We run server rooms where every rack has two supplies, and technicians change cords while the equipment stays live. We need a detachable three-core mains cord with a C13 connector for the equipment and a C14 plug for the rack's power strip.

1. Volume: 500,000 a year. This is a cheap product, so cost decides wherever safety doesn't.
2. Equipment end to IEC 60320 C13: nose 22.5 to 23 mm wide, at most 15.8 mm high and at least 18 mm long, with two bevelled corners. Pin entries are at least 2.5 x 5 mm.
3. Supply end to IEC 60320 C14: recess 24 to 24.5 by 16 to 16.5 mm and 17 mm deep, about 28 x 20 mm outside. Pins are 2 x 4 mm. Line and neutral stand 14 ±0.2 mm apart and project 12 mm; earth stands 4 mm off their line and projects 15 mm.
4. Rating: 13 A continuous at 250 V, pins up to 70 °C, dry indoor air without a fan. It must withstand 2,000 V.
5. Live metal stays at least 3 mm from other poles and 4 mm behind the C13 face. Insulation that holds live metal is rated V-0.
6. Reach, face to face: 1.1 to 1.4 m.
7. One hand unplugs the equipment end without a tool, at 10 to 50 N.
8. Each cord entry holds a 137 N pull without loading the wire joints, and survives bending at the entry.
9. Each end is at most 70 mm long and 32 x 23 mm across, so that neighbouring outlets stay usable. Total mass is at most 180 g.
10. Users can't open either end.
11. It is red, to mark one of the two feeds. It ships coiled, within 220 x 170 x 35 mm.

The designer's answer:

Sizes along each end run from its mating face towards the cord.

**1. What the cord has to carry**

There are three load cases: 13 A without a break, a 137 N tug on the cord, and a withdrawal of up to 50 N by finger and thumb. The earth must also make first and break last.

**2. Copper for 13 A**

I buy SJT cord, 3 x 16 AWG, with 1.31 mm² per core and 8.1 mm across the jacket.
- At 1.27 m, line and neutral lose 2 x 1.27 x 0.0172 / 1.31 x 13² = 5.6 W.
- 18 AWG (0.82 mm²) would lose 9.0 W, and such cord is normally rated at only 10 A.
- The cord weighs 98 g, which leaves 82 g for everything else.

**3. Keeping soft plastic off moving springs**

Both ends get a soft PVC body moulded over a hard insert, so nobody can open them.
- *PVC straight over the contacts* loses. Steel entering through a 2.7 x 5.4 mm slot can't fill the 3.9 mm wide space that the springs need, so the melt would lock them.
- *Two screwed hard shells* lose. They add screws and a cord clamp, and they can be opened.

The C13 contacts therefore sit in a closed box of PA6-GF30 V0, with three tubes on a 1.5 mm front plate. Its thinnest outer wall is 1.2 mm, over the back of the earth contact. At an assumed melt pressure of 10 MPa, that wall, clamped over 3.7 mm, sees 10 x 3.7² / (2 x 1.2²) = 48 MPa. The 1.4 mm side walls, clamped over 4.3 mm, see 10 x 4.3² / (2 x 1.4²) = 47 MPa. Dry material carries about 150 MPa, but the hot case must be tested. At least 1.0 mm of PVC covers the box at the sides of the nose.

**4. Closing the box after crimping**

Crimping needs open access, so the box closes afterwards.
- A cover slides under the three contact necks, and the housing then goes on from the front.
- Three stoppers fill the tube mouths with 0.02 mm a side over 3 mm, to keep melt out. The price is close tolerances on two moulded parts.
- A barb catches by about 0.5 mm, in a trench under the middle tube. The trench also leads melt to the front early, so that pressure stands on both ends of the box.

**5. Holding the inlet's pins by friction**

We don't control the equipment inlet, so there is no latch for it to engage. Each contact has two leaves of 0.6 mm hard-rolled C260 brass, tinned, on a folded box.
- The gap is 1.4 mm, so a 2 mm pin spreads each leaf by 0.3 mm.
- With a rigid root a leaf would press with 15 N. The box opens too, so I estimate 7 N, still to be tested.
- Withdrawal is then 6 leaves x 7 N x 0.4 = 17 N.
- Bending stress is 7 x 7 / (2.9 x 0.6² / 6) = 282 MPa, against a yield of about 460 MPa. The blend at the root will see more.
- 0.4 mm strip at the same travel gives (0.4/0.6)³ = 30% of the force. That is 5 N in all, below the 10 N minimum.

Line and neutral each stand 7 mm to the side of earth, and 3 mm of that must stay clear. Boxes 4.0 mm wide would leave 3.0 mm at nominal size, and any play would take the gap under that. The boxes are therefore 3.6 mm wide, in tubes 4.2 mm wide at the mouth.
- The back of a line or neutral box has 0.06 mm of play in its seat, and faces the free side of the earth box. With that side pushed right to its tube wall, 7 - (1.8 + 0.06) - 2.1 = 3.04 mm remains.
- The tubes narrow to 3.9 mm at the leaf tips, so two leaves pushed to their walls still stand 3.1 mm apart.
- With a pin in, each tip is 0.13 mm from its wall. C14's pitch tolerance shifts each pin by 0.1 mm.
- The wall stops a leaf after 0.43 mm of travel, at 282 x 0.43 / 0.3 = 404 MPa.

The flared lips are only 0.6 mm long, to fit the tubes. They open to 1.9 mm for the pin's bevelled end.

**6. Pins and the order of contact**

The pins are solid C260 brass, nickel plated. Folded strip could make the blade, but it would need a separate way to form the round collar. Heading gives blade, collar and crimp barrel in one piece.

The 4.8 mm collars press 0.04 mm tight into a PBT-GF30 V0 carrier and stop on its shoulders. They stand 8.06 - 4.8 = 3.26 mm apart, where 5 mm collars would leave a thin 3.06 mm. That polymer takes up little moisture, which suits a part that sets the pitch.

With the nose home, power pins pass the leaf crests by 12 - 5.9 = 6.1 mm and the earth pin by 9.1 mm. Earth therefore leads by 3 mm. The nose is at least 7.0 mm inside the shroud before any metal meets.

**7. Taking the tug in the jacket**

The PVC bodies fuse to the jacket over 15.5 mm in the connector and 17 mm in the plug. The worse bond sees 137 / (π x 8.1 x 15.5) = 0.35 MPa. The earth core lies in a bow about 3.5 mm off its straight path at each end, so it should go taut last.

Each guard has three staggered slots, 1.1 mm wide at 3.3 mm pitch. They let it bend, and 1.15 mm of PVC remains over the jacket.

**8. A waist to pull on**

Both grips narrow and then swell towards the cord, with a dish 0.8 mm deep on each wide side. The connector rises 2.3 mm a side from the bottom of the dish to the crest behind it, and the plug 1.8 mm. Fingers therefore pull on a slope and don't rely on friction alone.

**9. Packing**

One turn of the roughly 1.15 m between the ends would be 1,150 / π = 366 mm across, which is too large. Two and a half turns fit. They bend the cord at a radius of about 60 mm, and a wire twist tie holds them.

**Making, at 500,000 a year**

- Contacts: progressive die from one strip thickness, tinned, then crimped.
- Pins: cold headed from wire, then plated and crimped. The shape has no undercut along its axis.
- Housing, cover and carrier: injection moulded and drawn along the axis, with draft of 0.5° or more on their main walls.
- Bodies: overmoulded in two halves with a front slide. The parting line runs along the narrow sides and the guard slots open along the pull.
- Connector steel is cut to size, because the insert and cord keep the body from shrinking. The plug's shroud shrinks freely, so its steel is cut oversize.
- Bought: cord on the reel, and the tie.

**Assembly**

1. Cut the cord, strip the jacket and bare each core for 4 mm.
2. Crimp the three contacts.
3. Lay the cover under their necks.
4. Push the housing on from the front until it snaps.
5. Crimp the three pins.
6. Press the carrier on over them.
7. Mould the connector body, then the plug body.
8. Test continuity, polarity and 2,000 V.
9. Coil and tie.

**Check against the brief**

1. Cost: not costed; parts, tools and labour have to be priced before release.
2. C13 face: met at nominal size, with no margin on the largest width and height, the length or the entries. The nose is 22.7 to 23.0 mm wide, at most 15.8 mm high and 18 mm long; the entries are 2.5 x 5 mm at their narrowest. Moulding spread can take each of these past its limit, so the nose must be drawn slightly narrower, lower and longer, and the entries larger.
3. C14 face:
   - Recess: met at nominal size. It is 24.1 x 16.1 mm at the floor, and 0.3 mm of draft opens it to 24.4 x 16.4 mm at the mouth. A floor of 24.25 x 16.3 mm would end at 24.55 x 16.6 mm, past both limits. Moulded parts must show that shrinkage keeps within the 0.1 mm left. The depth of 17 mm is met.
   - Outside: met, 27.9 x 19.9 to 28.2 x 20.2 mm.
   - Pins: met at nominal size; the pitch tolerance is to be tested.
4. Temperature at 13 A and 2,000 V withstand: to be tested.
5. Insulation:
   - Behind the face: met, 5.0 mm.
   - Between poles: met with the parts at nominal size. Contact boxes stand 3.4 mm apart, and 3.04 mm remains with play and leaf travel taken up. That is thin, so the tubes' width and pitch have to be measured on moulded parts, and the contact boxes narrowed if the spread uses up the 0.04 mm. The plug's collars stand 3.26 mm apart.
   - V-0: met by the inserts that hold contacts and pins; the soft PVC round the crimps has no rated grade yet, so a V-0 one has to be chosen and tested.
6. Reach: met, 1.27 m.
7. Withdrawal: no tool is needed. The force is to be tested; I expect 11 to 26 N, as the friction coefficient varies from 0.27 to 0.63. Brass springs slacken with time at 70 °C, and a loss of 12% would put the low end under 10 N. The test must therefore follow heat ageing, and a shortfall would call for an alloy that relaxes less. Plugging and unplugging under load is also to be tested, as arcs wear the contacts.
8. Pull and bending: to be tested.
9. Size and mass: met. The connector is 59 mm long and 26 x 20 mm across, the plug 61 mm and 28.2 x 20.2 mm. Mass is about 150 g.
10. Closed ends: met.
11. Red and packed size: met, about 200 x 150 x 30 mm.

There are three weak spots, and all stay open. Friction alone holds the joint, so the buyer has to be asked whether a cord that a light tug can pull out will do. A badly off-pitch pin may still yield a leaf at its blend, which sees more than the 404 MPa worked out above. That leaf could then run hot at 13 A, so pins at the limits of C14's tolerance, and with the bluntest ends, have to be tested. The stress at the blend must be worked out first, and its radius enlarged if it passes yield. A bad crimp found after moulding scraps the whole cord, so a check of every crimp has to be added before step 7.

design.py (build123d, millimetres) builds the pieces and their assembly, and ends with product, the parts list, where each made piece names the folder of its shop programs. Its other words: bodies: what moves as one, the first standing still; joins: how the copies of a body hold; flexible: thin and springy; cables: drawn only; order: each copy with the way it comes from, and how far; set: formed after fitting; in_place: wound, tied or threaded where it sits; yearly: how many are made in a year; spec: the ratings, loads, sizes and flows of such a product; tools: tool points with their payload.

FILE: design.py
"""Red C13 to C14 power jumper, 3 x 16 AWG, 13 A 250 V, coiled and tied as it is packed.

The pieces of each end share one frame: z runs from the mating face toward the cord, y toward the earth pole.
"""
from collections import namedtuple
from functools import cache
from math import cos, pi, radians, sin, tan

from build123d import *


DRAFT, EDGE_R = 0.5, 0.4

# Poles of IEC 60320 C13 and C14
PITCH, EARTH_OFF = 14, 4
PIN_T, PIN_W = 2, 4
POLES = [(-PITCH / 2, -EARTH_OFF / 2), (PITCH / 2, -EARTH_OFF / 2), (0, EARTH_OFF / 2)]

# Connector body: the nose is IEC 60320 C13
NOSE = (23, 15.8, 5, 3)  # width, height, bevel, corner radius
NOSE_L = 18
SLOT, SLOT_R = (2.7, 5.4), 0.25
CONNECTOR_L = 59
# Grip rows: z, width, height, fullness on the earth side and on the flat side
CONNECTOR_ROWS = [(NOSE_L, 26, 20, 1.1, 1.1), (22, 26, 20, 1.1, 1.1), (26, 24.5, 19, 1.05, 1.05), (30, 23, 16.5, 1, 1),
                  (34, 22, 17, 0.95, 0.95), (37.5, 21.5, 19.5, 0.9, 0.9), (41, 19.5, 18, 0.8, 0.8), (44.5, 14.5, 14.5, 0.6, 0.6),
                  (48, 13, 13, 0.55, 0.55)]

# Plug body: shroud and recess are IEC 60320 C14 (sheet E)
SHROUD, SHROUD_L = (28.2, 20.2, 6, 3.5), 18.5
RECESS, RECESS_L = (24.1, 16.1, 4.9, 1.5), 17  # at the floor; draft adds 0.3 at the mouth
PLUG_L = 61
PLUG_ROWS = [(SHROUD_L, 27, 19, 0.7, 0.95), (22.5, 26.5, 19, 0.75, 0.95), (26.5, 25.5, 18.5, 0.8, 0.95), (30, 24, 17.5, 0.8, 0.95),
             (33.5, 22.5, 14.5, 0.9, 0.9), (37, 21.5, 15, 0.9, 0.9), (40.5, 20.5, 16.5, 0.85, 0.85), (44, 18, 16, 0.7, 0.7),
             (47.5, 14, 14, 0.6, 0.6), (50.5, 13, 13, 0.55, 0.55)]

# Both bodies: finger dishes and the slotted cord guard
LEAN = 1.5  # draft of the grip's sides from the parting line
DISH_R, DISH_L, DISH_DEPTH = 5, 12, 0.8
GUARD_D, GUARD_L, GUARD_TAPER, GUARD_EDGE, GUARD_CORE_D = 13.2, 15, 1, 1.5, 10.4
GUARD_SLOT, GUARD_PITCH, GUARD_SIDES = 1.1, 3.3, (-1, 1, -1)
SEAM_W, SEAM_H = 0.2, 0.1  # the fine line along the plug's grip, where its mould parts

# Socket contact, about its pin's axis
STRIP, BEND_R = 0.6, 1.1
BOX_W, BOX_TOP, BOX_Z = 2.4, 3, (12.7, 19)  # inside width, inside top, from and to
LEAF_Y, LEAF_BLEND, LEAF_ROOT, LEAF_TOUCH = (-2.5, 0.4), 1.5, 11.1, 5.7
LEAF_GAP = 1.32  # 1.4 between the rounded crests; the 2 mm pin spreads each leaf 0.3, for about 7 N
LIP_L, LIP_ANGLE = 0.6, 25
NECK_Y, NECK_END = 1.5, 23.7
WING_Y, CRIMP_Z = 0.7, (25.2, 28.6)
# B crimp: width, room over the floor, its corners, how far the wings dig in and flatten on each other; the serrations are left out
CRIMP_W, CRIMP_ROOM, CRIMP_R, CRIMP_DIG, CRIMP_SQUASH = 3.2, 0.6, 0.4, 0.2, 0.02

# Contact housing
HOUSING_W, HOUSING_H, HOUSING_R, INNER_R = 21, 13.7, 2.2, 0.8  # at its rear
HOUSING_Z, PLATE_T = (1.3, 22), 1.5
TOWER_W, EAVES_Y = 7.8, 3
TRENCH_W, TRENCH_Y = 6.2, -2.2  # it leads the melt to the face, so that the pressure stands on both ends
WINDOW = (2.5, 5)  # the least pin entry of IEC 60320 C13; the slots are larger, and the mould's load bars bear on the ledge
CHAMBER_W, CHAMBER_FLOOR, CHAMBER_R = 4.2, -2.8, 0.3  # at the mouth; its walls let the lips follow a pin that is off pitch, then stop them
SEAT_PLAY = 0.06  # round the neck at the mouth; with its draft the seat grips the box's front
CATCH_W, CATCH_Y, CATCH_Z = 3.6, -2.8, 13

# Housing cover
SEAL, PLAY = 0.02, 0.1  # a side: where the melt must stay out, and elsewhere
FLANGE_T = 1.5
SHIELD, SHIELD_L, SHIELD_AT = (3.9, 1.2), 6.5, (9.8, 0)
RIB, RIB_L, RIB_AT = (4.2, 1.6), 11, (4, -4)
LATCH_W, LATCH_T, BARB, BARB_L, BARB_RAMP = 3, 1, 0.55, 2, (0.7, 1.4)

# Pins
POWER_REACH, EARTH_REACH = 12, 15
PIN_R, TIP_L, TIP_BEVEL, BLANK_TIP_L = 0.3, 0.8, 0.5, 0.5  # the square end grows as it is coined
COLLAR_D, COLLAR_Z = 4.8, (19.5, 22.2)
BARREL_D, BARREL_Z, BORE_D, FUNNEL = 2.9, (24, 27.8), 1.75, 0.3
SQUEEZE_Z = (24.6, 26.9)

# Pin carrier
CARRIER, CARRIER_Z = (22, 13.6, 4.5, 2), (18.2, COLLAR_Z[1])
PAD = (4.4, 6.4, 1)  # round each blade, flush with the recess's floor: the pads bear on the mould's core
COLLAR_FIT, BLADE_PLAY = 0.04, 0.1  # on the diameter, and across the blade
BARRIER_T, BARRIER_H = 1.6, 6.5

# Cord SJT 3 x 16 AWG
CORD_D, JACKET_BORE, CORE_D, LAY_R = 8.1, 6.6, 3, 1.76
CRIMPED_D = 1.17  # each crimp squeezes the 1.31 mm2 of strands, 1.5 across when loose, by 18% to 1.08 mm2
CORES = {"Line": -30, "Neutral": 210, "Earth": 90}  # angles in the jacket at the plug; the rope lay is left out
STRIP_L = 4
EARTH_BOW = (3.4, 1, 0)  # the earth core lies slack, so that a pull reaches it last
# Ends of the cord: where insulation, jacket and guard end; the crimp's rise over the pole; the face's hand
End = namedtuple("End", "insulation jacket guard rise hand")
PLUG_END = End(BARREL_Z[0] + STRIP_L, 44, PLUG_L, 0, 1)
CONNECTOR_END = End(CRIMP_Z[1] + 0.3, 43.5, CONNECTOR_L, BOX_TOP - CRIMP_ROOM / 2, -1)

# Both ends lie on a narrow side; the coil runs from the plug to the connector, 1.27 m from face to face
PLUG_ROLL, CONNECTOR_ROLL = 18, 13
PLUG_AT = Pos(48.5, -107.5, 14.4) * Rot(Z=-10) * Rot(X=-90) * Rot(Z=90 - PLUG_ROLL)
CONNECTOR_AT = Pos(-62.5, -90.5, 14.05) * Rot(Z=10.5) * Rot(X=-90) * Rot(Z=90 - CONNECTOR_ROLL)
COIL = [(59.5, -29, 14), (58, -13.5, 13.5), (52.5, 12.5, 11.5), (43, 41, 8), (26.5, 62.5, 6.5), (1.5, 74, 5.5), (-23, 72, 5.5),
        (-43, 59, 5.5), (-55.5, 38.5, 5.5), (-59.5, 12.5, 5.5), (-53.5, -16.5, 5), (-40, -41, 4.5), (-20.5, -59.5, 4.5),
        (-4, -66, 6.5), (14.5, -65, 11), (33, -56, 16.5), (48, -39.5, 20.5), (57, -17, 22), (58, 9.5, 20.5), (49, 37.5, 16.5),
        (30.5, 60.5, 15), (2, 74, 14), (-22, 72.5, 14), (-42, 61.5, 14.5), (-57.5, 39, 14.5), (-63, 6, 13), (-57.5, -23, 11),
        (-46, -46.5, 8), (-27.5, -66, 5), (-5.5, -74.5, 4.1), (14.5, -71, 4.5), (34, -57, 6), (48.5, -35, 6), (56, -9.5, 4.5),
        (57, 18.5, 4.5), (49, 47, 4.5), (29.5, 70.5, 4.5), (2, 82.5, 5), (-22.5, 81.5, 6.5), (-43, 72, 8), (-62, 51, 9),
        (-73, 19.5, 9.5), (-75, -7, 11.5)]

# Tie: the loop in its own plane, and its twisted ends
TIE_D = 1.4
TIE_AT = Pos(-45, 54.5, 0) * Rot(Z=129) * Rot(X=101)
TIE_LOOP = [(12, 1.5), (6, 1.6), (-0.4, 1), (-3.6, 4.6), (-6, 11), (-5.5, 19), (0, 21.5), (7.5, 20), (13, 18.5), (15.5, 16.5), (17, 8.5)]
TWIST_AT, TWIST_R, TWIST_L = (18, 2), 0.85, 7


def keyed(width, height, bevel, radius):
    """The coupler's outline, with two corners bevelled on the earth side."""
    x, y = width / 2, height / 2
    with BuildSketch() as outline:
        Polygon((-x, -y), (x, -y), (x, y - bevel), (x - bevel, y), (bevel - x, y), (-x, y - bevel), align=None)
        fillet(outline.vertices(), radius)
    return outline.sketch


def rod(d, z0, z1, at=(0, 0)):
    return Solid.make_cylinder(d / 2, z1 - z0, Plane((*at, z0)))


def swept(path, d, bore=0):
    """A round strand or a tube along a list of edges."""
    with BuildPart() as strand:
        with BuildSketch(Plane(path[0] @ 0, z_dir=path[0] % 0)):
            Circle(d / 2)
            if bore:
                Circle(bore / 2, mode=Mode.SUBTRACT)
        sweep(path=Wire(path))
    return strand.part


# ---- Cord

def fan(end, name):
    """One core's way at an end, from its crimp in to the jacket."""
    (x, y), angle = dict(zip(CORES, POLES))[name], radians(CORES[name])
    a = Vector(-end.hand * x, y + end.rise, end.insulation)
    b = Vector(end.hand * LAY_R * cos(angle), LAY_R * sin(angle), end.jacket)
    bow = [(a + b) / 2 + EARTH_BOW] if name == "Earth" else []
    return Edge.make_spline([a, *bow, b], [Vector(0, 0, 1)] * 2, scale=False)


@cache
def cord_path(lengths=12):
    """The cord's axis: straight in each guard, and one smooth run between them."""
    first, last = (at * Edge.make_line((0, 0, end.jacket), (0, 0, end.guard)) for at, end in ((PLUG_AT, PLUG_END), (CONNECTOR_AT, CONNECTOR_END)))
    run = Edge.make_spline([first @ 1, *map(Vector, COIL), last @ 1], [first % 1, -(last % 1)], scale=False)
    return [first, *(run.trim(k / lengths, (k + 1) / lengths) for k in range(lengths)), last]


def core_route(name, steps=120):
    """Points and headings from pin to socket; the cores turn half round on the way, because the two faces are mirror images."""
    axis, route = Wire(cord_path()[1:-1]), []
    for k in range(steps + 1):
        place, way = axis @ (k / steps), axis % (k / steps)
        turn = radians(CORES[name] - 90 - PLUG_ROLL + (180 + PLUG_ROLL + CONNECTOR_ROLL) * k / steps)
        route.append((Plane(place, Vector(0, 0, 1).cross(way), way).from_local_coords((LAY_R * cos(turn), LAY_R * sin(turn))), way))
    first, last = PLUG_AT * fan(PLUG_END, name), CONNECTOR_AT * fan(CONNECTOR_END, name)
    route = [*((first @ t, first % t) for t in (0, 0.5, 1)), *route, *((last @ t, -(last % t)) for t in (1, 0.5, 0))]
    return [["cord", *([round(v, 2) for v in vector] for vector in pair)] for pair in route]


def make_jacket():
    return swept(cord_path(), CORD_D, JACKET_BORE)


def make_stripped_end():
    """The bare end of a core, as crimped in a pin; the insulation begins at z = 0."""
    return rod(CRIMPED_D, -STRIP_L, 0)


def make_socket_strands():
    """The same, as crimped in a socket contact."""
    with BuildPart() as strands:
        with BuildSketch():
            with Locations((0, -CONNECTOR_END.rise)):
                add(crimp_room())
        extrude(amount=-STRIP_L)
    return strands.part


def cord_end(end, bare, beyond=5):
    """The stripped end of the cord as the melt meets it."""
    with BuildPart() as room:
        add(rod(CORD_D, end.jacket, end.guard + beyond))
        add(rod(2 * LAY_R, end.jacket - CORE_D, end.jacket))  # no melt gets in between the cores where they close up
        for name in CORES:
            add([swept([fan(end, name)], CORE_D), Pos(fan(end, name) @ 0) * bare])
    return room.part


def make_tie():
    turns = [(TWIST_AT[0] + TWIST_L * k / 6, TWIST_R * cos(k * pi / 3), TWIST_R * sin(k * pi / 3)) for k in range(7)]
    lower, upper = ([(x, TWIST_AT[1] + side * y, side * z) for x, y, z in turns] for side in (-1, 1))
    wire = Spline(*lower[::-1], *TIE_LOOP, *upper).edge()
    return swept([wire.trim(k / 6, (k + 1) / 6) for k in range(6)], TIE_D)


# ---- Socket contact

def leaf_line():
    """The middle of one leaf seen from above, (x, z): box, root, contact point, lip."""
    wall, touch = (BOX_W + STRIP) / 2, (LEAF_GAP + STRIP) / 2
    lip = (touch + LIP_L * sin(radians(LIP_ANGLE)), LEAF_TOUCH - LIP_L * cos(radians(LIP_ANGLE)))
    return [(wall, BOX_Z[0]), (wall, LEAF_ROOT), (touch, LEAF_TOUCH), lip]


def arch(t, edge, width=BOX_W, radius=BEND_R):
    """The inside of the contact's folded back, grown by t, down to y = edge."""
    with BuildSketch() as section:
        with Locations((0, BOX_TOP + t)):
            RectangleRounded(width + 2 * t, 4 * BOX_TOP, radius + t, align=(Align.CENTER, Align.MAX))
        split(bisect_by=Plane.ZX.offset(edge))
    return section.sketch


def channel(z0, z1, edge):
    with BuildPart() as folded:
        with BuildSketch(Plane.XY.offset(z0)):
            add(arch(STRIP, edge))
            add(arch(0, edge), mode=Mode.SUBTRACT)
        extrude(amount=z1 - z0)
    return folded.part


def open_contact(end):
    """Two leaves on a folded box, whose back runs on to end as the neck."""
    fold = BOX_TOP - BEND_R
    with BuildPart() as contact:
        with BuildSketch(Plane.XZ.offset(-fold)):
            with BuildLine():
                FilletPolyline(*leaf_line(), radius=BEND_R + STRIP / 2)
            trace(line_width=STRIP)
            mirror(about=Plane.YZ)
        extrude(amount=fold - LEAF_Y[0])
        with BuildSketch(Plane.YZ):  # the leaves blend into the box below its fold
            with Locations((LEAF_Y[1], BOX_Z[0])):
                RectangleRounded(2 * BOX_TOP, BOX_Z[0], LEAF_BLEND, align=(Align.MIN, Align.MAX))
        extrude(amount=BOX_W, both=True, mode=Mode.SUBTRACT)
        add([channel(*BOX_Z, LEAF_Y[0]), channel(BOX_Z[1], end, NECK_Y)])
    return contact.part


def crimp_outline(t):
    """The closed crimp's inside, grown by t: a floor, and the two curls of the wings."""
    width, curl_y = CRIMP_W - 2 * STRIP, BOX_TOP - CRIMP_ROOM
    with BuildSketch() as section:
        add(arch(t, curl_y, width, CRIMP_R))
        for side in (-1, 1):
            radius = CRIMP_W / 4 - STRIP + t + CRIMP_SQUASH
            with Locations((side * (width / 2 + t - radius), curl_y)):
                Circle(radius)
    return section.sketch


def crimp_room():
    """What the strands fill; the wings meet in the middle and dig into them."""
    with BuildSketch() as room:
        add(crimp_outline(0))
        with Locations((0, BOX_TOP - CRIMP_ROOM + CRIMP_DIG)):
            RectangleRounded(2 * (STRIP - 2 * CRIMP_SQUASH), STRIP, CRIMP_DIG - CRIMP_SQUASH, align=(Align.CENTER, Align.MAX), mode=Mode.SUBTRACT)
    return room.sketch


def crimped_tail():
    """The neck's run-out and the closed crimp, without the room for the strands."""
    with BuildPart() as tail:
        for t, mode in ((STRIP, Mode.ADD), (0, Mode.SUBTRACT)):
            ends = arch(t, NECK_Y), arch(t, NECK_Y, CRIMP_W - 2 * STRIP, CRIMP_R)
            loft([(Pos(Z=z) * end).face() for z, end in zip((NECK_END, CRIMP_Z[0]), ends)], mode=mode)
        with BuildSketch(Plane.XY.offset(CRIMP_Z[0])):
            add(crimp_outline(STRIP))
            add(crimp_room(), mode=Mode.SUBTRACT)
        extrude(amount=CRIMP_Z[1] - CRIMP_Z[0])
    return tail.part


def make_socket_contact():
    with BuildPart() as contact:
        add([open_contact(NECK_END), crimped_tail()])
    return contact.part


# ---- Contact housing and cover

def housing_outline(trench_y=TRENCH_Y):
    """An even wall round the three chambers, with a trench under the middle one."""
    x, y = HOUSING_W / 2, HOUSING_H / 2
    half = [(TRENCH_W / 2, trench_y), (TRENCH_W / 2, -y), (x, -y), (x, EAVES_Y), (TOWER_W / 2, EAVES_Y), (TOWER_W / 2, y)]
    radii = [INNER_R, INNER_R, HOUSING_R, HOUSING_R, INNER_R, HOUSING_R]
    with BuildSketch() as outline:
        with BuildLine():
            FilletPolyline((0, trench_y), *half, (0, y), radius=radii)
            mirror(about=Plane.YZ)
        make_face()
    return outline.sketch


def housing_block():
    """The housing's outside, with the latch's catch on the roof of the trench."""
    with BuildPart() as block:
        with BuildSketch(Plane.XY.offset(HOUSING_Z[1])):
            add(housing_outline())
        extrude(amount=HOUSING_Z[0] - HOUSING_Z[1], taper=DRAFT)
        with BuildSketch(Plane.XY.offset(HOUSING_Z[1])):
            with Locations((0, CATCH_Y)):
                Rectangle(CATCH_W, LATCH_T, align=(Align.CENTER, Align.MIN))
        extrude(amount=CATCH_Z - HOUSING_Z[1], taper=DRAFT)
    return block.part


def pole_bars(section, z0, z1):
    with BuildPart() as bars:
        with BuildSketch(Plane.XY.offset(z0)):
            with Locations(*POLES):
                Rectangle(*section)
        extrude(amount=z1 - z0)
    return bars.part


def chambers(z, play=0):
    """From their mouths in to z."""
    with BuildPart() as room:
        with BuildSketch(Plane.XY.offset(HOUSING_Z[1])):
            with Locations(*((x, y + (CHAMBER_FLOOR + NECK_Y) / 2) for x, y in POLES)):
                RectangleRounded(CHAMBER_W - 2 * play, NECK_Y - CHAMBER_FLOOR - 2 * play, CHAMBER_R - play)
        extrude(amount=z - HOUSING_Z[1], taper=DRAFT)
    return room.part


def make_contact_housing():
    """Three closed tubes on a front plate; the contacts go in from the rear."""
    front, rear = HOUSING_Z[0] + PLATE_T, HOUSING_Z[1]
    with BuildPart() as housing:
        add(housing_block())
        add([chambers(front), pole_bars(WINDOW, HOUSING_Z[0], front)], mode=Mode.SUBTRACT)
        with BuildSketch(Plane.XY.offset(BOX_Z[0])):  # headroom for the pin
            with Locations(*POLES):
                RectangleRounded(WINDOW[0] + 4 * PLAY, WINDOW[1] + 4 * PLAY, CHAMBER_R)
        extrude(amount=front - BOX_Z[0], taper=DRAFT, mode=Mode.SUBTRACT)
        with BuildSketch(Plane.XY.offset(rear)):  # a seat for the contact's back; its end stops the box
            with Locations(*POLES):
                add(arch(STRIP + SEAT_PLAY, 0))
        extrude(amount=BOX_Z[0] - PLAY - rear, taper=DRAFT, mode=Mode.SUBTRACT)
    return housing.part


def barb_window():
    """The way from the rear, through the flange and over the latch, to its barb."""
    with BuildPart() as window:
        with BuildSketch(Plane.XY.offset(CATCH_Z - PLAY)):
            with Locations((0, CATCH_Y)):
                Rectangle(CATCH_W, LATCH_T, align=(Align.CENTER, Align.MIN))
        extrude(amount=HOUSING_Z[1] + FLANGE_T - CATCH_Z + PLAY, taper=-DRAFT)
    return window.part


def make_housing_cover():
    """It is laid under the crimped contacts' necks; its three stoppers shut the chambers against the melt."""
    front, rear = HOUSING_Z[1], HOUSING_Z[1] + FLANGE_T
    with BuildPart() as cover:
        with BuildSketch(Plane.XY.offset(front)):
            add(housing_outline(CATCH_Y - 2 * LATCH_T))
            with Locations(*((x, y + NECK_Y - SEAL) for x, y in POLES)):  # a notch for each neck
                Rectangle(BOX_W + 2 * (STRIP + PLAY), HOUSING_H, align=(Align.CENTER, Align.MIN), mode=Mode.SUBTRACT)
        extrude(amount=FLANGE_T)
        add(chambers(BOX_Z[1], SEAL))
        with BuildSketch(Plane.XY.offset(rear)):  # a tongue fills each neck
            with Locations(*POLES):
                add(arch(-SEAL, 0))
        extrude(amount=BOX_Z[1] - rear)
        # Shields keep a stray live strand from the grip's skin; ribs steady the insert in the grip and core out the PVC
        for section, length, (x, y) in ((SHIELD, SHIELD_L, SHIELD_AT), (RIB, RIB_L, RIB_AT)):
            with BuildSketch(Plane.XY.offset(rear)):
                with Locations((x, y), (-x, y)):
                    SlotOverall(*section, rotation=90)
            extrude(amount=length, taper=DRAFT)
        with BuildPart() as latch:
            with BuildSketch(Plane.XY.offset(front)):
                with Locations((0, CATCH_Y + BARB + PLAY)):
                    Rectangle(LATCH_W, LATCH_T + BARB + 3 * PLAY, align=(Align.CENTER, Align.MAX))
            extrude(amount=CATCH_Z - BARB_L - front, taper=DRAFT)
            tip = latch.faces().sort_by(Axis.Z)[0]
            chamfer(tip.edges().sort_by(Axis.Y)[-1], *BARB_RAMP, reference=tip)
        add(barb_window(), mode=Mode.SUBTRACT)
    return cover.part

# ---- Pins and carrier

def make_pin(reach, crimped=True):
    """Blade, collar and crimp barrel; the conductor bottoms in the bore."""
    tip, (start, end) = RECESS_L - reach, BARREL_Z
    wall = BARREL_D ** 2 - BORE_D ** 2
    with BuildPart() as pin:
        with BuildSketch(Plane.XY.offset(tip + TIP_L)) as blade:
            RectangleRounded(PIN_T, PIN_W, PIN_R)
        extrude(amount=COLLAR_Z[0] - tip - TIP_L)
        if crimped:  # the coined point
            add(blade.sketch.face())
            with BuildSketch(Plane.XY.offset(tip)):
                RectangleRounded(PIN_T - 2 * TIP_BEVEL, PIN_W - 2 * TIP_BEVEL, PIN_R)
            loft()
        else:
            extrude(blade.sketch, amount=-BLANK_TIP_L)
        outer = [(BARREL_D / 2, start), (BARREL_D / 2, end)]
        inner = [(BORE_D / 2 + FUNNEL, end), (BORE_D / 2, end - FUNNEL), (BORE_D / 2, start)]
        if crimped:  # the barrel's middle is squeezed down on the conductor
            outer[1:1] = [((wall + CRIMPED_D ** 2) ** 0.5 / 2, z) for z in SQUEEZE_Z]
            inner[2:2] = [(CRIMPED_D / 2, z) for z in SQUEEZE_Z[::-1]]
        with BuildSketch(Plane.XZ):
            Polygon((0, COLLAR_Z[0]), *((COLLAR_D / 2, z) for z in COLLAR_Z), (BARREL_D / 2, COLLAR_Z[1]), *outer, *inner, (0, start), align=None)
        revolve(axis=Axis.Z)
    return pin.part


def make_power_pin():
    return make_pin(POWER_REACH)


def make_earth_pin():
    return make_pin(EARTH_REACH)


def pins():
    return [Pos(*at) * make_pin(reach) for at, reach in zip(POLES, (POWER_REACH, POWER_REACH, EARTH_REACH))]

def carrier_block():
    with BuildPart() as block:
        with BuildSketch(Plane.XY.offset(CARRIER_Z[0])):
            add(keyed(*CARRIER))
        extrude(amount=CARRIER_Z[1] - CARRIER_Z[0], taper=2 * DRAFT)
        with BuildSketch(Plane.XY.offset(RECESS_L)):
            with Locations(*POLES):
                RectangleRounded(*PAD)
        extrude(amount=CARRIER_Z[0] - RECESS_L)
        for side in (-1, 1):  # barriers keep stray strands from the next pole
            with BuildSketch(Plane.XY.offset(CARRIER_Z[1])):
                with Locations((side * PITCH / 4, 0)):
                    SlotOverall(CARRIER[1] - 2, BARRIER_T, rotation=90)
            extrude(amount=BARRIER_H, taper=2 * DRAFT)
    return block.part


def make_pin_carrier():
    """The crimped pins are pushed in from the rear until their knurled collars seat."""
    with BuildPart() as carrier:
        add(carrier_block())
        add(pole_bars((PIN_T + BLADE_PLAY, PIN_W + BLADE_PLAY), RECESS_L, COLLAR_Z[0]), mode=Mode.SUBTRACT)
        add([rod(COLLAR_D - COLLAR_FIT, *COLLAR_Z, at) for at in POLES], mode=Mode.SUBTRACT)
    return carrier.part


# ---- Overmoulded bodies

def grip_section(z, width, height, earth_side, flat_side):
    quarters = []
    for x, y, full in ((x * width / 2, y * height / 2, full) for x in (1, -1) for y, full in ((1, earth_side), (-1, flat_side))):
        lean = tan(radians(LEAN)) * full * height / width
        quarters.append(Edge.make_bezier((x, 0, z), (x * (1 - lean), full * y, z), (full * x * (1 - lean), y, z), (0, y, z)))
    return Face(Wire(quarters))


def smoothed(rows):
    """The rows with another between each two, on a fair curve through its four neighbours."""
    before, after = ([2 * p - q for p, q in zip(rows[i], rows[j])] for i, j in ((0, 1), (-1, -2)))
    wide, out = [before, *rows, after], []
    for four in zip(wide, wide[1:], wide[2:], wide[3:]):
        out += [four[1], [(9 * (b + c) - a - d) / 16 for a, b, c, d in zip(*four)]]
    return [*out, rows[-1]]


def grip(rows, waist, length, rim=0):
    """Grip and cord guard, with a finger dish on each wide side of the waist row."""
    z, _, height, *_ = rows[waist]
    with BuildPart() as body:
        with BuildSketch(Plane.XY.offset(length)):
            Circle(GUARD_D / 2)
        extrude(amount=-GUARD_L, taper=-GUARD_TAPER)
        fillet(body.edges().sort_by(Axis.Z)[-1], GUARD_EDGE)
        loft([grip_section(*row) for row in smoothed(smoothed(rows))])
        if rim:
            fillet(body.faces().sort_by(Axis.Z)[0].edges(), rim)
        for side in (-1, 1):
            centre = Plane((0, side * (height / 2 + DISH_R - DISH_DEPTH), z), x_dir=(1, 0, 0), z_dir=(0, 0, side))
            with BuildSketch(centre):
                Ellipse(DISH_L, DISH_R)
                split(bisect_by=Plane.ZX)
            revolve(axis=Axis(centre.origin, (1, 0, 0)), mode=Mode.SUBTRACT)
        for k, side in enumerate(GUARD_SIDES, 1):
            with BuildPart(mode=Mode.SUBTRACT):
                with BuildSketch(Plane((0, 0, length - k * GUARD_PITCH), x_dir=(1, 0, 0), z_dir=(0, side, 0))):
                    Rectangle(2 * GUARD_CORE_D, GUARD_SLOT)
                extrude(amount=GUARD_CORE_D, taper=-2 * DRAFT)
                add(rod(GUARD_CORE_D, 0, length), mode=Mode.SUBTRACT)
    return body.part


@cache
def connector_outside():
    with BuildPart() as body:
        with BuildSketch(Plane.XY.offset(NOSE_L)):
            add(keyed(*NOSE))
        extrude(amount=-NOSE_L, taper=DRAFT)
        fillet(body.faces().sort_by(Axis.Z)[0].edges(), EDGE_R)
        add(pole_bars(SLOT, 0, HOUSING_Z[0]), mode=Mode.SUBTRACT)
        fillet([e for w in body.faces().sort_by(Axis.Z)[0].inner_wires() for e in w.edges()], SLOT_R)
        add(grip(CONNECTOR_ROWS, 3, CONNECTOR_L, EDGE_R))
    return body.part


@cache
def connector_insert():
    """The closed housing with its crimps and the cord's end."""
    with BuildPart() as insert:
        add([housing_block(), make_housing_cover(), cord_end(CONNECTOR_END, make_socket_strands())])
        with Locations(*POLES):
            add([crimped_tail(), channel(HOUSING_Z[1], NECK_END, NECK_Y)])
        # The melt that creeps in over the latch and beside the necks is left out
        add(barb_window())
        with BuildSketch(Plane.XY.offset(HOUSING_Z[1])):
            with Locations(*((x, y + BOX_TOP + STRIP) for x, y in POLES)):
                Rectangle(BOX_W + 2 * (STRIP + PLAY), BOX_TOP, align=(Align.CENTER, Align.MAX))
        extrude(amount=FLANGE_T)
    return insert.part


def make_connector_body():
    with BuildPart() as body:
        add(connector_outside())
        add(connector_insert(), mode=Mode.SUBTRACT)
    return body.part


def recess():
    with BuildPart() as room:
        with BuildSketch(Plane.XY.offset(RECESS_L)):
            add(keyed(*RECESS))
        extrude(amount=-RECESS_L, taper=-DRAFT)
    return room.part


@cache
def plug_outside():
    with BuildPart() as body:
        with BuildSketch(Plane.XY.offset(SHROUD_L)):
            add(keyed(*SHROUD))
        extrude(amount=-SHROUD_L, taper=DRAFT)
        add(recess(), mode=Mode.SUBTRACT)
        fillet(body.faces().filter_by(Plane.XY).sort_by(Axis.Z)[::2].edges(), EDGE_R)
        add(grip(PLUG_ROWS, 4, PLUG_L))
        with BuildSketch(Plane.XZ):
            with BuildLine():
                seam = Spline(*((width / 2 + SEAM_H, z) for z, width, *_ in smoothed(smoothed(PLUG_ROWS))))
                Polyline(seam @ 1, (0, PLUG_ROWS[-1][0]), (0, SHROUD_L), seam @ 0)
            make_face()
            mirror(about=Plane.YZ)
        extrude(amount=SEAM_W / 2, both=True)
    return body.part


@cache
def plug_insert():
    """The carrier with its crimped pins and the cord's end."""
    with BuildPart() as insert:
        add([carrier_block(), *pins(), cord_end(PLUG_END, make_stripped_end())])
        add([rod(BORE_D + 2 * FUNNEL, *BARREL_Z, at) for at in POLES])
    return insert.part


def make_plug_body():
    with BuildPart() as body:
        add(plug_outside())
        add(plug_insert(), mode=Mode.SUBTRACT)
    return body.part


if __name__ == "__main__":
    contact, power_pin, stripped_end, strands = make_socket_contact(), make_power_pin(), make_stripped_end(), make_socket_strands()
    assembly = Compound(children=[
        CONNECTOR_AT * make_connector_body(),  # Connector body-1
        CONNECTOR_AT * make_contact_housing(),  # Contact housing-1
        CONNECTOR_AT * make_housing_cover(),  # Housing cover-1
        *[CONNECTOR_AT * Pos(*at) * contact for at in POLES],  # Socket contact
        PLUG_AT * make_plug_body(),  # Plug body-1
        PLUG_AT * make_pin_carrier(),  # Pin carrier-1
        *[PLUG_AT * Pos(*at) * power_pin for at in POLES[1::-1]],  # Power pin
        PLUG_AT * Pos(*POLES[2]) * make_earth_pin(),  # Earth pin-1
        Location() * make_jacket(),  # Cord jacket-1
        *[CONNECTOR_AT * Pos(fan(CONNECTOR_END, name) @ 0) * strands for name in CORES],  # Socket strands
        *[PLUG_AT * Pos(fan(PLUG_END, name) @ 0) * stripped_end for name in CORES],  # Stripped end
        TIE_AT * make_tie(),  # Tie-1
    ])

RED, INSERT_RED = "#f0203c plastic", "#d01c34 plastic"
CORD = "cable SJT 3 x 16 AWG, 300 V 13 A, 105 C, cut from the reel"
ENDS = [f"{name}-{k}" for name in ("Socket strands", "Stripped end") for k in (1, 2, 3)]
CONTACTS, PINS = [f"Socket contact-{k}" for k in (1, 2, 3)], ["Power pin-1", "Power pin-2", "Earth pin-1"]
CONNECTOR_OUT, PLUG_OUT = (list(-Plane(at).z_dir) for at in (CONNECTOR_AT, PLUG_AT))
EARTH_SIDE = list(Plane(CONNECTOR_AT).y_dir)

product = {
    "name": "C13 to C14 power cord",
    "yearly": 500000,
    "pieces": {
        "Connector body": {"folder": "connector_body", "material": "PVC", "finish": RED},
        "Contact housing": {"folder": "contact_housing", "material": "PA6-GF30 V0", "finish": INSERT_RED},
        "Housing cover": {"folder": "housing_cover", "material": "PA6-GF30 V0", "finish": "black plastic"},
        "Socket contact": {"folder": "socket_contact", "material": "brass C260", "finish": "tin", "set": True},
        "Plug body": {"folder": "plug_body", "material": "PVC", "finish": RED},
        "Pin carrier": {"folder": "pin_carrier", "material": "PBT-GF30 V0", "finish": INSERT_RED},
        "Power pin": {"folder": "power_pin", "material": "brass C260", "finish": "nickel", "set": True},
        "Earth pin": {"folder": "earth_pin", "material": "brass C260", "finish": "nickel", "set": True},
        # Jacket, stripped ends and the three cores under cables are one length of bought cord; the jacket's grams include the cores
        "Cord jacket": {"bought": CORD, "material": "PVC", "finish": RED, "grams": 98},
        "Stripped end": {"bought": CORD, "material": "copper", "finish": "copper"},
        "Socket strands": {"bought": CORD, "material": "copper", "finish": "copper"},
        "Tie": {"bought": "twist tie, PVC-coated steel wire 1.4 x 100", "material": "PVC", "finish": "white plastic", "grams": 0.4, "flexible": True},
    },
    "bodies": {"cord": []},
    "joins": [
        ["Housing cover-1", "Contact housing-1", "snap"],
        *([copy, end, "crimp"] for copy, end in zip(CONTACTS + PINS, ENDS)),
        *(["Pin carrier-1", pin, "press"] for pin in PINS),
        *(["Connector body-1", copy, "overmould"] for copy in ("Contact housing-1", "Housing cover-1", *CONTACTS, *ENDS[:3], "Cord jacket-1")),
        *(["Plug body-1", copy, "overmould"] for copy in ("Pin carrier-1", *PINS, *ENDS[3:], "Cord jacket-1")),
        ["Tie-1", "Cord jacket-1", "tie"],
    ],
    # The three insulated cores run inside the jacket, each from its stripped end in a pin to that in a socket contact
    "cables": [{"d": CORE_D, "finish": f"{colour} plastic", "through": core_route(name)} for name, colour in zip(CORES, ("black", "white", "green"))],
    "order": [
        {"put": ["Cord jacket-1", *ENDS]},  # cut and stripped straight, and coiled only before the tie goes on
        {"put": CONTACTS, "from": EARTH_SIDE, "travel": 15},  # crimped one by one, in the open
        {"put": ["Housing cover-1"], "from": [-v for v in EARTH_SIDE], "travel": 15},
        {"put": ["Contact housing-1"], "from": CONNECTOR_OUT, "travel": 25},
        {"put": PINS, "from": PLUG_OUT, "travel": 10},  # crimped one by one, before the carrier goes on
        {"put": ["Pin carrier-1"], "from": PLUG_OUT, "travel": 30},
        {"put": ["Connector body-1"], "from": CONNECTOR_OUT, "travel": 65},
        {"put": ["Plug body-1"], "from": PLUG_OUT, "travel": 65},
        {"put": ["Tie-1"], "in_place": "tied"},
    ],
    "spec": {
        "volts": 250, "grams": 150,
        # The pull that each cord anchorage must hold
        "loads": [{"on": "Connector body-1", "newtons": 137, "way": CONNECTOR_OUT}, {"on": "Plug body-1", "newtons": 137, "way": PLUG_OUT}],
        "mates": [["Connector body-1", "C13"], ["Plug body-1", "C14"]],
        "swap": {"pull": list(Plane(CONNECTOR_AT).z_dir), "grip": "Connector body-1", "tools": False},  # no latch: the leaves hold it with about 17 N
        "amps": {copy: 13 for copy in (*CONTACTS[:2], *PINS[:2])},
        "live": {copy: 250 for copy in CONTACTS[:2]},  # the power pins are live too, but only while the supply outlet covers them
    },
}
